**Background**

Vacuum pipework in laboratories and coating plants is joined with ISO-K flanges, which have no bolt holes. Each has only a groove round the back of its rim. A centring ring with a rubber seal lies between the two flanges, and separate claw clamps spaced round the rim hold them together. We need such a double claw clamp for ISO-K160, 200 and 250. Fitters put on four or more per joint, often in gloves and among other pipes.

**Goals**

- At least 2 kN on the flanges from each clamp. The seal needs about 0.9 kN per clamp with four fitted.
- Tightened from one side with one ordinary hand spanner, at no more than 20 Nm.
- Goes on and comes off in one piece, with at least 3 mm to spare over the two rims.
- Mass no more than 100 g.
- Cost to make no more than €3.

**Constraints**

- Flanges to ISO 1609: rims 180, 240 and 290 mm outside and 12 mm thick. The groove is 5 mm wide and 2 mm deep, and starts 2.5 mm inside the rim. The centring ring holds the flanges 3.9 mm apart, so the groove floors are 23.9 mm apart, give or take 0.2 mm.
- When tightened, no more than 25 mm outside the rim, 60 mm along the pipe and 25 mm round the rim.
- Room air in clean areas, with isopropanol wiping. Nothing may rust or flake.
- Bake-out to 200 °C, repeatedly.
- 20,000 clamps a year.
- The maker is a machine shop for vacuum fittings. Tooling for this product may cost up to €8,000, and each piece made in the shop may take only one machining set-up.

---

**What the groove and the seal ask for**

The clamp has to pull two groove floors together, 23.9 mm apart, from outside the rim. The grooves are curved and only 5 mm wide, so whatever enters them must be narrow. The load is 2 kN at least, on joints that vary by 0.2 mm either way. A thin joint threatens the clamping force; a thick one threatens the clamp.

**Two jaws and one bolt outside the rim**

One option is a rigid C-frame with a screw pressing into one groove. The largest screw that enters a 5 mm groove with room to spare is an M4. At 2 kN its point presses 2000 / (π/4 × 4²) = 159 MPa into the flange while it turns, and would score it.

I choose two jaws on a bolt that lies parallel to the pipe, outside the rim. One jaw is threaded and acts as the nut; the other slides on the bolt. Each ends in a claw with a lip that enters a groove. The straight lips cannot turn in the grooves, so one spanner on the head is enough.

**A heel behind the bolt**

The lips lie to one side of the bolt, so the jaws tip together at the rear. A heel on the sliding jaw, 3.4 mm high and 4 mm thick, takes that reaction. Its middle is 8.5 mm behind the bolt axis, and the lips are 15.25 mm in front. The lips therefore get 8.5 / (8.5 + 15.25) = 36% of the bolt's pull.

A heel 15 mm behind the axis would give 50%, but the clamp would then stand about 27 mm outside the rim, against the 25 mm allowed. I accept 36% and a stronger pull.

**Bolt pull and torque**

At 16 Nm, with anti-seize on the thread and a dry head (nut factor 0.2), the bolt pulls 16 / (0.2 × 0.010) = 8.0 kN. The lips get 36% of that, nearly 2.9 kN, and I rate the clamp at 2.8 kN.

An M10 bolt carries this at 8000 / 58 = 138 MPa. M8 would be at 219 MPa before any bending, and this bolt does bend. M12 needs a 13.5 mm clearance hole, which leaves 2.25 mm of wall to the throat beside the rim; the 11 mm hole for M10 leaves 3.5 mm.

**Lips that bear before the heel**

With the heel shut, the lips are 23.75 mm apart, 0.15 mm less than the groove floors. They bear first, and the jaws then tip by 0.15 / 23.75, or 0.36° between them, until the heel meets. With no such nip, any joint thinner than nominal would load the heel first; with it, only one more than 0.15 mm thin does. A nip of 0.7 mm would tip the jaws by 1.7° and bend the bolt accordingly.

The nip depends on the distance from lip to heel face, and from lip to inner face on the threaded jaw. Each is held within 0.02 mm.

**Fitting a straight lip into a curved groove**

The jaws are 19 mm wide. On the 180 mm rim the groove curves by 0.5 mm over that width, which leaves 4.5 mm for a straight lip. The lip is 3.5 mm thick at its tip and 3.85 mm at the groove's mouth, so it has about 0.6 mm of play. On a 30 mm jaw the groove would leave 3.7 mm, and the lip would jam before it reached the floor.

The lips project 2.4 mm into grooves 2 mm deep, so they reach the floor while the claw stays 0.4 mm clear of the rim.

**The claw's root**

I take 3.3 kN on each lip, since the nip adds to the bolt's share; that figure is an estimate. The claw is 7.7 mm thick. At the throat the bending stress is 3300 × 6.25 / (19 × 7.7² / 6) = about 110 MPa. The peak in the root is about twice that, against a yield of 240 MPa. That is under a tenth in hand on an estimated load, so the peak has to be worked out in detail before the dies are cut. A 6 mm claw would see 181 MPa, and its peak would pass yield.

The root radius is 2 mm. With the lip midway in its play on the smallest flange, a square rim edge has practically no clearance to it, so there is no room for more.

**Aluminium jaws, sliced from bar**

The jaws are aluminium 6061-T6 and weigh about 38 g together. In steel they would weigh about 110 g and take the clamp past 150 g. Bare aluminium has no coating to flake.

Die casting would need costly dies, and milling from plain bar would cut away the whole pocket behind each lip. The cost aim and the tooling limit point to extrusion: one simple solid die per jaw, and 20,000 slices of 19 mm use 380 m of each bar a year, plus the saw cuts. This asks for one section throughout, and no corner is sharper than 0.5 mm.

The bar carries 0.3 mm of stock on the lip and on the heel or inner face. In one set-up, one cutter skims both faces; the hole is then drilled and countersunk at both ends, and in the threaded jaw tapped. The sawn sides stay as cut. Tumbling removes burrs, and the through holes drain after washing.

**Bought bolt and spring washer**

The bolt is a DIN 933 M10 x 45 in A2-70, with a 17 mm head. Tightened, it ends about 0.5 mm inside the threaded jaw. A 50 mm bolt would stick out by more than 4 mm.

Six turns open the clamp by 9 mm, to 32.75 mm between the lips, with about 10.5 mm of bolt still in the thread. A 40 mm bolt would leave only 5.5 mm.

A disc spring, 20 x 10.2 x 1.5 mm, sits under the head. It spreads 8 kN over about 190 mm² of aluminium, or 42 MPa; the bare head would press at about 94 MPa. Its 0.3 mm of spring travel also keeps some pull on a joint that has settled.

**Order of assembly**

1. Lay the jaws with lips facing and the heel against the threaded jaw.
2. Put the washer against the heel jaw, hollow side to the jaw.
3. Put vacuum-compatible anti-seize on the thread only, pass the bolt through and screw it in finger tight.
4. Check that the lips line up and the bolt runs freely, then bag the clamp.

**Check against the brief**

- **Clamping force, 2 kN:** to be tested. It is rated at 2.8 kN from the lever, and gives an estimated 2.3 kN on the thinnest joint.
- **Torque, 20 Nm, one spanner:** met at 16 Nm.
- **One piece, 3 mm to spare:** met with the flanges seated on the centring ring; to be tested over a fresh seal, which holds them further apart. The lips open 4.85 mm wider than the seated rims, and about 4 mm with the sliding jaw tipped on its hole. Nothing stops the fitter from opening too far: after 13 turns the bolt leaves its thread. A stop for it has to be added and isn't in the model yet.
- **Mass, 100 g:** met at 81 g.
- **Cost, €3:** not costed. Extruded sections, single set-ups and catalogue fasteners serve it, but quotes for bar, machining and fasteners have to show it.
- **Three flange sizes:** to be tested. The lips enter all three grooves, the 180 mm rim being the tightest, but with the clamp pushed fully inward a square rim edge would touch the root radius. Unless the buyer confirms that the rim edges are chamfered, the throat must move outward.
- **Room:** met, at about 21 mm outside the rim, 52 mm along the pipe and 20 mm round it, over the washer, against 25, 60 and 25 mm.
- **Clean areas:** met by the pieces, all bare aluminium or stainless steel; the anti-seize on the thread is to be tested against isopropanol wiping.
- **Bake-out, 200 °C:** not met as drawn; to be tested once the jaws are changed. The aluminium grows more than the bolt, so the load rises as the alloy softens, and the root's skin may yield. Long baking also over-ages 6061, to a yield of about 100 MPa at 200 °C, against 110 MPa in the claw before any peak. The claw must be thicker or the alloy one that keeps its strength hot, and the torque must be checked cold afterwards. The washer is already flat at full torque and does not soften this rise.
- **Tooling and set-ups:** one set-up per jaw is met; the two dies are not costed, and need the extruder's price to set against the €8,000.

Other points stay open. On the thickest joint with the narrowest lip gap, the skin of root and bolt is estimated to pass yield. This too calls for a thicker claw, and for a smaller nip to spare the bolt, with the force on the thinnest joint worked out afresh. Grease under the head would raise the pull and overload the claws, so the fitters' instructions must keep the head dry. While the seal still holds the flanges apart the jaws sit tipped, so the bolts are run down crosswise in steps.

design.py (build123d, millimetres) builds the pieces and their assembly, and ends with product, the parts list, where each made piece names the folder of its shop programs. Its other words: bodies: what moves as one, the first standing still; joints: a tree, each at 0 in the pose drawn; after: joints that move first; stops: copies that meet at the end of a range; followers: pushed along until they touch; order: each copy with the way it comes from, and how far; show: about six seconds of the product at work; stands: false if it is held, hung or bolted down; comes_out: pulls right out; pushed: stays until it is moved on; part_of: the larger machine; yearly: how many are made in a year; spec: the ratings, loads, sizes and flows of such a product; turn: leaves its place by turning; tolerances: datums, sizes and fits that matter, by piece.

FILE: design.py
"""Double claw clamp, M10, for ISO-K160 to ISO-K250 vacuum flanges."""
from math import radians, tan

from build123d import *


# The joint that it grips: two ISO-K flanges and a centring ring, ISO 1609
FLANGE_T = 12
GROOVE_DEPTH = 2  # claw groove, 5 wide, from 2.5 inside the rim
RING_WEB = 3.9
GRIP = 2 * (FLANGE_T - GROOVE_DEPTH) + RING_WEB  # between the groove floors

# Hexagon bolt DIN 933, and a disc spring EN 16983 as its spring washer
THREAD_D = 10  # the thread is drawn plain, also where it shows between the jaws
PITCH = 1.5
BOLT_L = 45
BOLT_POINT = 1
HEAD_AF = 17
HEAD_H = 6.4
HEAD_CHAMFER = 30  # degrees
HEAD_TURN = -7  # degrees, with the clamp shut
COLLAR_D = 15.6
COLLAR_H = 0.5
WASHER_D = 20
WASHER_BORE = 10.2
WASHER_T = 1.5
WASHER_FREE = 1.8  # height with no load
WASHER_H = WASHER_FREE - 0.05  # finger tight; the spanner presses it flat
WASHER_SEAT = 0.5  # width on which rim and bore bear
TURNS_OPEN = 6  # from shut until the lips pass the rims freely, with one diameter of the bolt still engaged
TURNS_OFF = 13  # from shut until the threaded jaw comes off

# Jaws: x along the bolt from the inner face, y from the bolt toward the rear face
JAW_L = 20.3
JAW_H = 27.5
JAW_W = 19
REAR_Y = 10.5
THROAT_Y = -9
HEEL_L = 3.4
HEEL_T = 4
LIP_L = GROOVE_DEPTH + 0.4  # bears on the floor of the ISO-K claw groove, with the pocket clear of the rim
LIP_T = 3.5  # at its tip
LIP_FLANK = 10  # degrees; it clears the groove's outer wall
LIP_PLACE = 0.02  # plus or minus, from the fulcrum face: one cutter skims both in one set-up
NIP = 0.15  # the lips bear so much before the heel; more would cock the jaws and bend the bolt
LIP_GAP = GRIP - NIP  # with the heel shut
SKIM = 0.3  # stock that the extrusion has on the lip and the fulcrum face
CLAW_R = 5
REAR_R = 2
POCKET_R = 2  # the claw's root: as large as the flange's rim allows
NOSE_R = 1.5
SKIM_R = 0.8  # edges that the skim takes part of
EDGE_R = 0.5
CLEARANCE_D = 11  # ISO 273 medium
COUNTERSINK = 0.3  # a side, at both ends of each hole

TIP_Y = REAR_Y - JAW_H
LIP_X = (LIP_GAP - HEEL_L) / 2
LIP_Y = TIP_Y + LIP_T / 2
HEEL_Y = REAR_Y - HEEL_T / 2
POCKET_X = LIP_X + LIP_L
AXIS_Z = WASHER_D / 2
WASHER_X = -HEEL_L - JAW_L
HEAD_X = WASHER_X - WASHER_H
STROKE = TURNS_OPEN * PITCH

# Corners of the two extruded sections: x, y, radius
CLAW = [
    (POCKET_X, THROAT_Y, POCKET_R),
    (POCKET_X, TIP_Y + LIP_T + LIP_L * tan(radians(LIP_FLANK)), EDGE_R),
    (LIP_X - SKIM, TIP_Y + LIP_T - SKIM * tan(radians(LIP_FLANK)), SKIM_R),
    (LIP_X - SKIM, TIP_Y, NOSE_R),
    (JAW_L, TIP_Y, CLAW_R),
    (JAW_L, REAR_Y, REAR_R),
]
THREADED_SECTION = CLAW + [(-SKIM, REAR_Y, SKIM_R), (-SKIM, THROAT_Y, SKIM_R)]
HEEL_SECTION = CLAW + [
    (-HEEL_L - SKIM, REAR_Y, NOSE_R),
    (-HEEL_L - SKIM, REAR_Y - HEEL_T, SKIM_R),
    (0, REAR_Y - HEEL_T, EDGE_R),
    (0, THROAT_Y, EDGE_R),
]


def bar_section(corners):
    """The section of a jaw's bar, as extruded."""
    with BuildSketch() as profile:
        Polygon(*[(x, y) for x, y, _ in corners], align=None)
        for x, y, radius in corners:
            fillet(profile.vertices().sort_by_distance((x, y, 0))[0], radius)
    return profile.sketch


def jaw(corners, fulcrum_x, hole_d):
    """A slice of bar, skimmed on lip and fulcrum face, with a countersunk through hole for the bolt."""
    with BuildPart() as block:
        extrude(bar_section(corners), amount=JAW_W / 2, both=True)
        with Locations((LIP_X - SKIM / 2, LIP_Y)):
            Box(SKIM, LIP_T, JAW_W, mode=Mode.SUBTRACT)
        split(bisect_by=Plane.YZ.offset(fulcrum_x))
        with Locations(Plane.YZ.offset(JAW_L), Plane.ZY):
            CounterSinkHole(hole_d / 2, hole_d / 2 + COUNTERSINK, counter_sink_angle=90)
    return block.part


def make_heel_jaw():
    """Slides on the bolt; its heel is the fulcrum of both jaws."""
    return jaw(HEEL_SECTION, -HEEL_L, CLEARANCE_D)


def make_threaded_jaw():
    """The bolt's nut, tapped M10 right through."""
    return jaw(THREADED_SECTION, 0, THREAD_D)


def make_bolt():
    with BuildPart() as bolt:
        with BuildSketch(Plane.XY.offset(COLLAR_H)):
            RegularPolygon(HEAD_AF / 2, 6, major_radius=False)
        extrude(amount=HEAD_H - COLLAR_H)
        with BuildSketch(Plane.XZ):
            drop = HEAD_AF / 2 * tan(radians(HEAD_CHAMFER))
            Polygon((HEAD_AF / 2, HEAD_H), (HEAD_AF, HEAD_H - drop), (HEAD_AF, HEAD_H), align=None)
        revolve(axis=Axis.Z, mode=Mode.SUBTRACT)
        with BuildSketch():
            Circle(COLLAR_D / 2)
        extrude(amount=COLLAR_H)
        with BuildSketch():
            Circle(THREAD_D / 2)
        extrude(amount=-BOLT_L)
        chamfer(bolt.edges().sort_by(Axis.Z)[0], BOLT_POINT)
    return bolt.part


def make_washer():
    """Conical, with its rim on the jaw; it follows the joint as this settles or cools."""
    bore, rim = WASHER_BORE / 2, WASHER_D / 2
    with BuildPart() as washer:
        with BuildSketch(Plane.XZ):
            Polygon((bore, WASHER_H - WASHER_T), (rim - WASHER_SEAT, 0), (rim, 0),
                    (rim, WASHER_T), (bore + WASHER_SEAT, WASHER_H), (bore, WASHER_H), align=None)
        revolve(axis=Axis.Z)
    return washer.part


if __name__ == "__main__":
    assembly = Compound(children=[
        Location((0, 0, AXIS_Z)) * make_threaded_jaw(),  # Threaded jaw-1
        Location((-HEEL_L, 0, AXIS_Z), (0, 180, 0)) * make_heel_jaw(),  # Heel jaw-1
        Location((WASHER_X, 0, AXIS_Z), (0, -90, 0)) * make_washer(),  # Washer-1
        Location((HEAD_X, 0, AXIS_Z), (0, -90, HEAD_TURN)) * make_bolt(),  # Bolt-1
    ])

TORQUE = 16  # Nm on the bolt, with anti-seize on the thread and the head dry: nut factor 0.2
LIP_FORCE = 2800  # N, rated at that torque
LIP_LOAD = 3300  # N that the claws carry then, with what the nip adds
SERVICE_C = [-195, 200]  # the torque is checked again, cold, after a bake

product = {
    "name": "Double claw clamp for ISO-K flanges",
    "yearly": 20000,
    "part_of": "ISO-K vacuum flange joint",
    "stands": False,  # it hangs on the flanges
    "pieces": {
        "Threaded jaw": {
            "folder": "threaded_jaw", "material": "aluminium 6061-T6", "finish": "aluminium",
            "threads": [{"male": False, "d": THREAD_D, "pitch": PITCH, "from": [0, 0, 0], "to": [JAW_L, 0, 0]}],
        },
        "Heel jaw": {"folder": "heel_jaw", "material": "aluminium 6061-T6", "finish": "aluminium"},
        "Washer": {
            "bought": f"disc spring washer EN 16983 {WASHER_D} x {WASHER_BORE} x {WASHER_T}, free height {WASHER_FREE}",
            "material": "stainless spring steel 301", "finish": "stainless steel",
        },
        "Bolt": {
            "bought": "hexagon bolt DIN 933 M10x45 A2-70", "material": "stainless steel 304", "finish": "stainless steel",
            "threads": [{"male": True, "d": THREAD_D, "pitch": PITCH, "from": [0, 0, 0], "to": [0, 0, -BOLT_L]}],
        },
    },
    # The washer lies loose on the bolt; here it goes with the heel jaw
    "bodies": {"threaded jaw": ["Threaded jaw-1"], "bolt": ["Bolt-1"], "heel jaw": ["Heel jaw-1", "Washer-1"]},
    "joints": [
        {"name": "bolt", "type": "screw", "on": "threaded jaw", "moves": "bolt", "at": [0, 0, AXIS_Z],
         "axis": [-1, 0, 0], "pitch": PITCH, "range": [0, TURNS_OFF * 360], "comes_out": True},
        # Fingers slide it open, the bolt's head pushes it shut; on a joint the flanges keep it from turning.
        # It rides on the bolt's shank and comes off with the bolt; its travel counts from the threaded jaw
        {"name": "jaw", "type": "turn-slide", "on": "threaded jaw", "moves": "heel jaw", "at": [-HEEL_L, 0, AXIS_Z],
         "axis": [-1, 0, 0], "range": {"slide": [0, STROKE], "turn": [-180, 180]}, "after": {"bolt": TURNS_OPEN * 360}},
    ],
    "followers": [{"joint": "jaw.slide", "between": ["Washer-1", "Bolt-1"], "pushed": True}],
    "stops": [
        {"joint": "jaw.slide", "at": 0, "between": ["Heel jaw-1", "Threaded jaw-1"]},
        # The head stops it wherever the bolt stands; here at the full working opening
        {"joint": "jaw.slide", "at": STROKE, "between": ["Washer-1", "Bolt-1"]},
    ],
    "order": [
        {"put": ["Threaded jaw-1"]},
        {"put": ["Heel jaw-1"], "from": [-1, 0, 0], "travel": 20},
        {"put": ["Washer-1"], "from": [-1, 0, 0], "travel": 20},
        {"put": ["Bolt-1"], "from": [-1, 0, 0], "travel": BOLT_L + 5},  # vacuum anti-seize on its thread; screwed in finger tight
    ],
    "show": [
        {"move": {"bolt": TURNS_OPEN * 360, "jaw.slide": STROKE}, "seconds": 3},
        {"move": {"bolt": 0, "jaw.slide": 0}, "seconds": 3},
    ],
    "tolerances": {
        piece: {"general": "ISO 2768-mK",
                "datums": [[fulcrum_x, HEEL_Y, 0], [JAW_L / 2, REAR_Y, 0], [JAW_L / 2, 0, JAW_W / 2]],
                "features": [{"at": [LIP_X, LIP_Y, 0], "place": LIP_PLACE}]}
        for piece, fulcrum_x in (("Threaded jaw", 0), ("Heel jaw", -HEEL_L))
    },
    "spec": {
        "size": [JAW_L - HEAD_X + HEAD_H, JAW_H, WASHER_D],
        "grams": 81,
        # Each lip sits in the claw groove of an ISO-K160, 200 or 250 flange, ISO 1609
        "mates": [["Heel jaw-1", "ISO-K160 claw"], ["Threaded jaw-1", "ISO-K160 claw"]],
        "vacuum": [],  # the clamp stays in room air
        "wetted": [],
        "range_c": SERVICE_C,
        "celsius": SERVICE_C,
        "bake_c": SERVICE_C[1],
        # The hand works through a 17 mm spanner, and the bolt drives the jaw only toward shut
        "work": [{"drive": "bolt", "by": "hand", "out": "jaw.slide", "travel": STROKE, "newtons": LIP_FORCE}],
        "loads": [
            {"joint": "bolt", "newton_metres": TORQUE},
            {"on": "Threaded jaw-1", "newtons": LIP_LOAD, "way": [1, 0, 0], "at": [LIP_X, LIP_Y, AXIS_Z]},
            {"on": "Heel jaw-1", "newtons": LIP_LOAD, "way": [-1, 0, 0], "at": [LIP_X - LIP_GAP, LIP_Y, AXIS_Z]},
        ],
    },
}
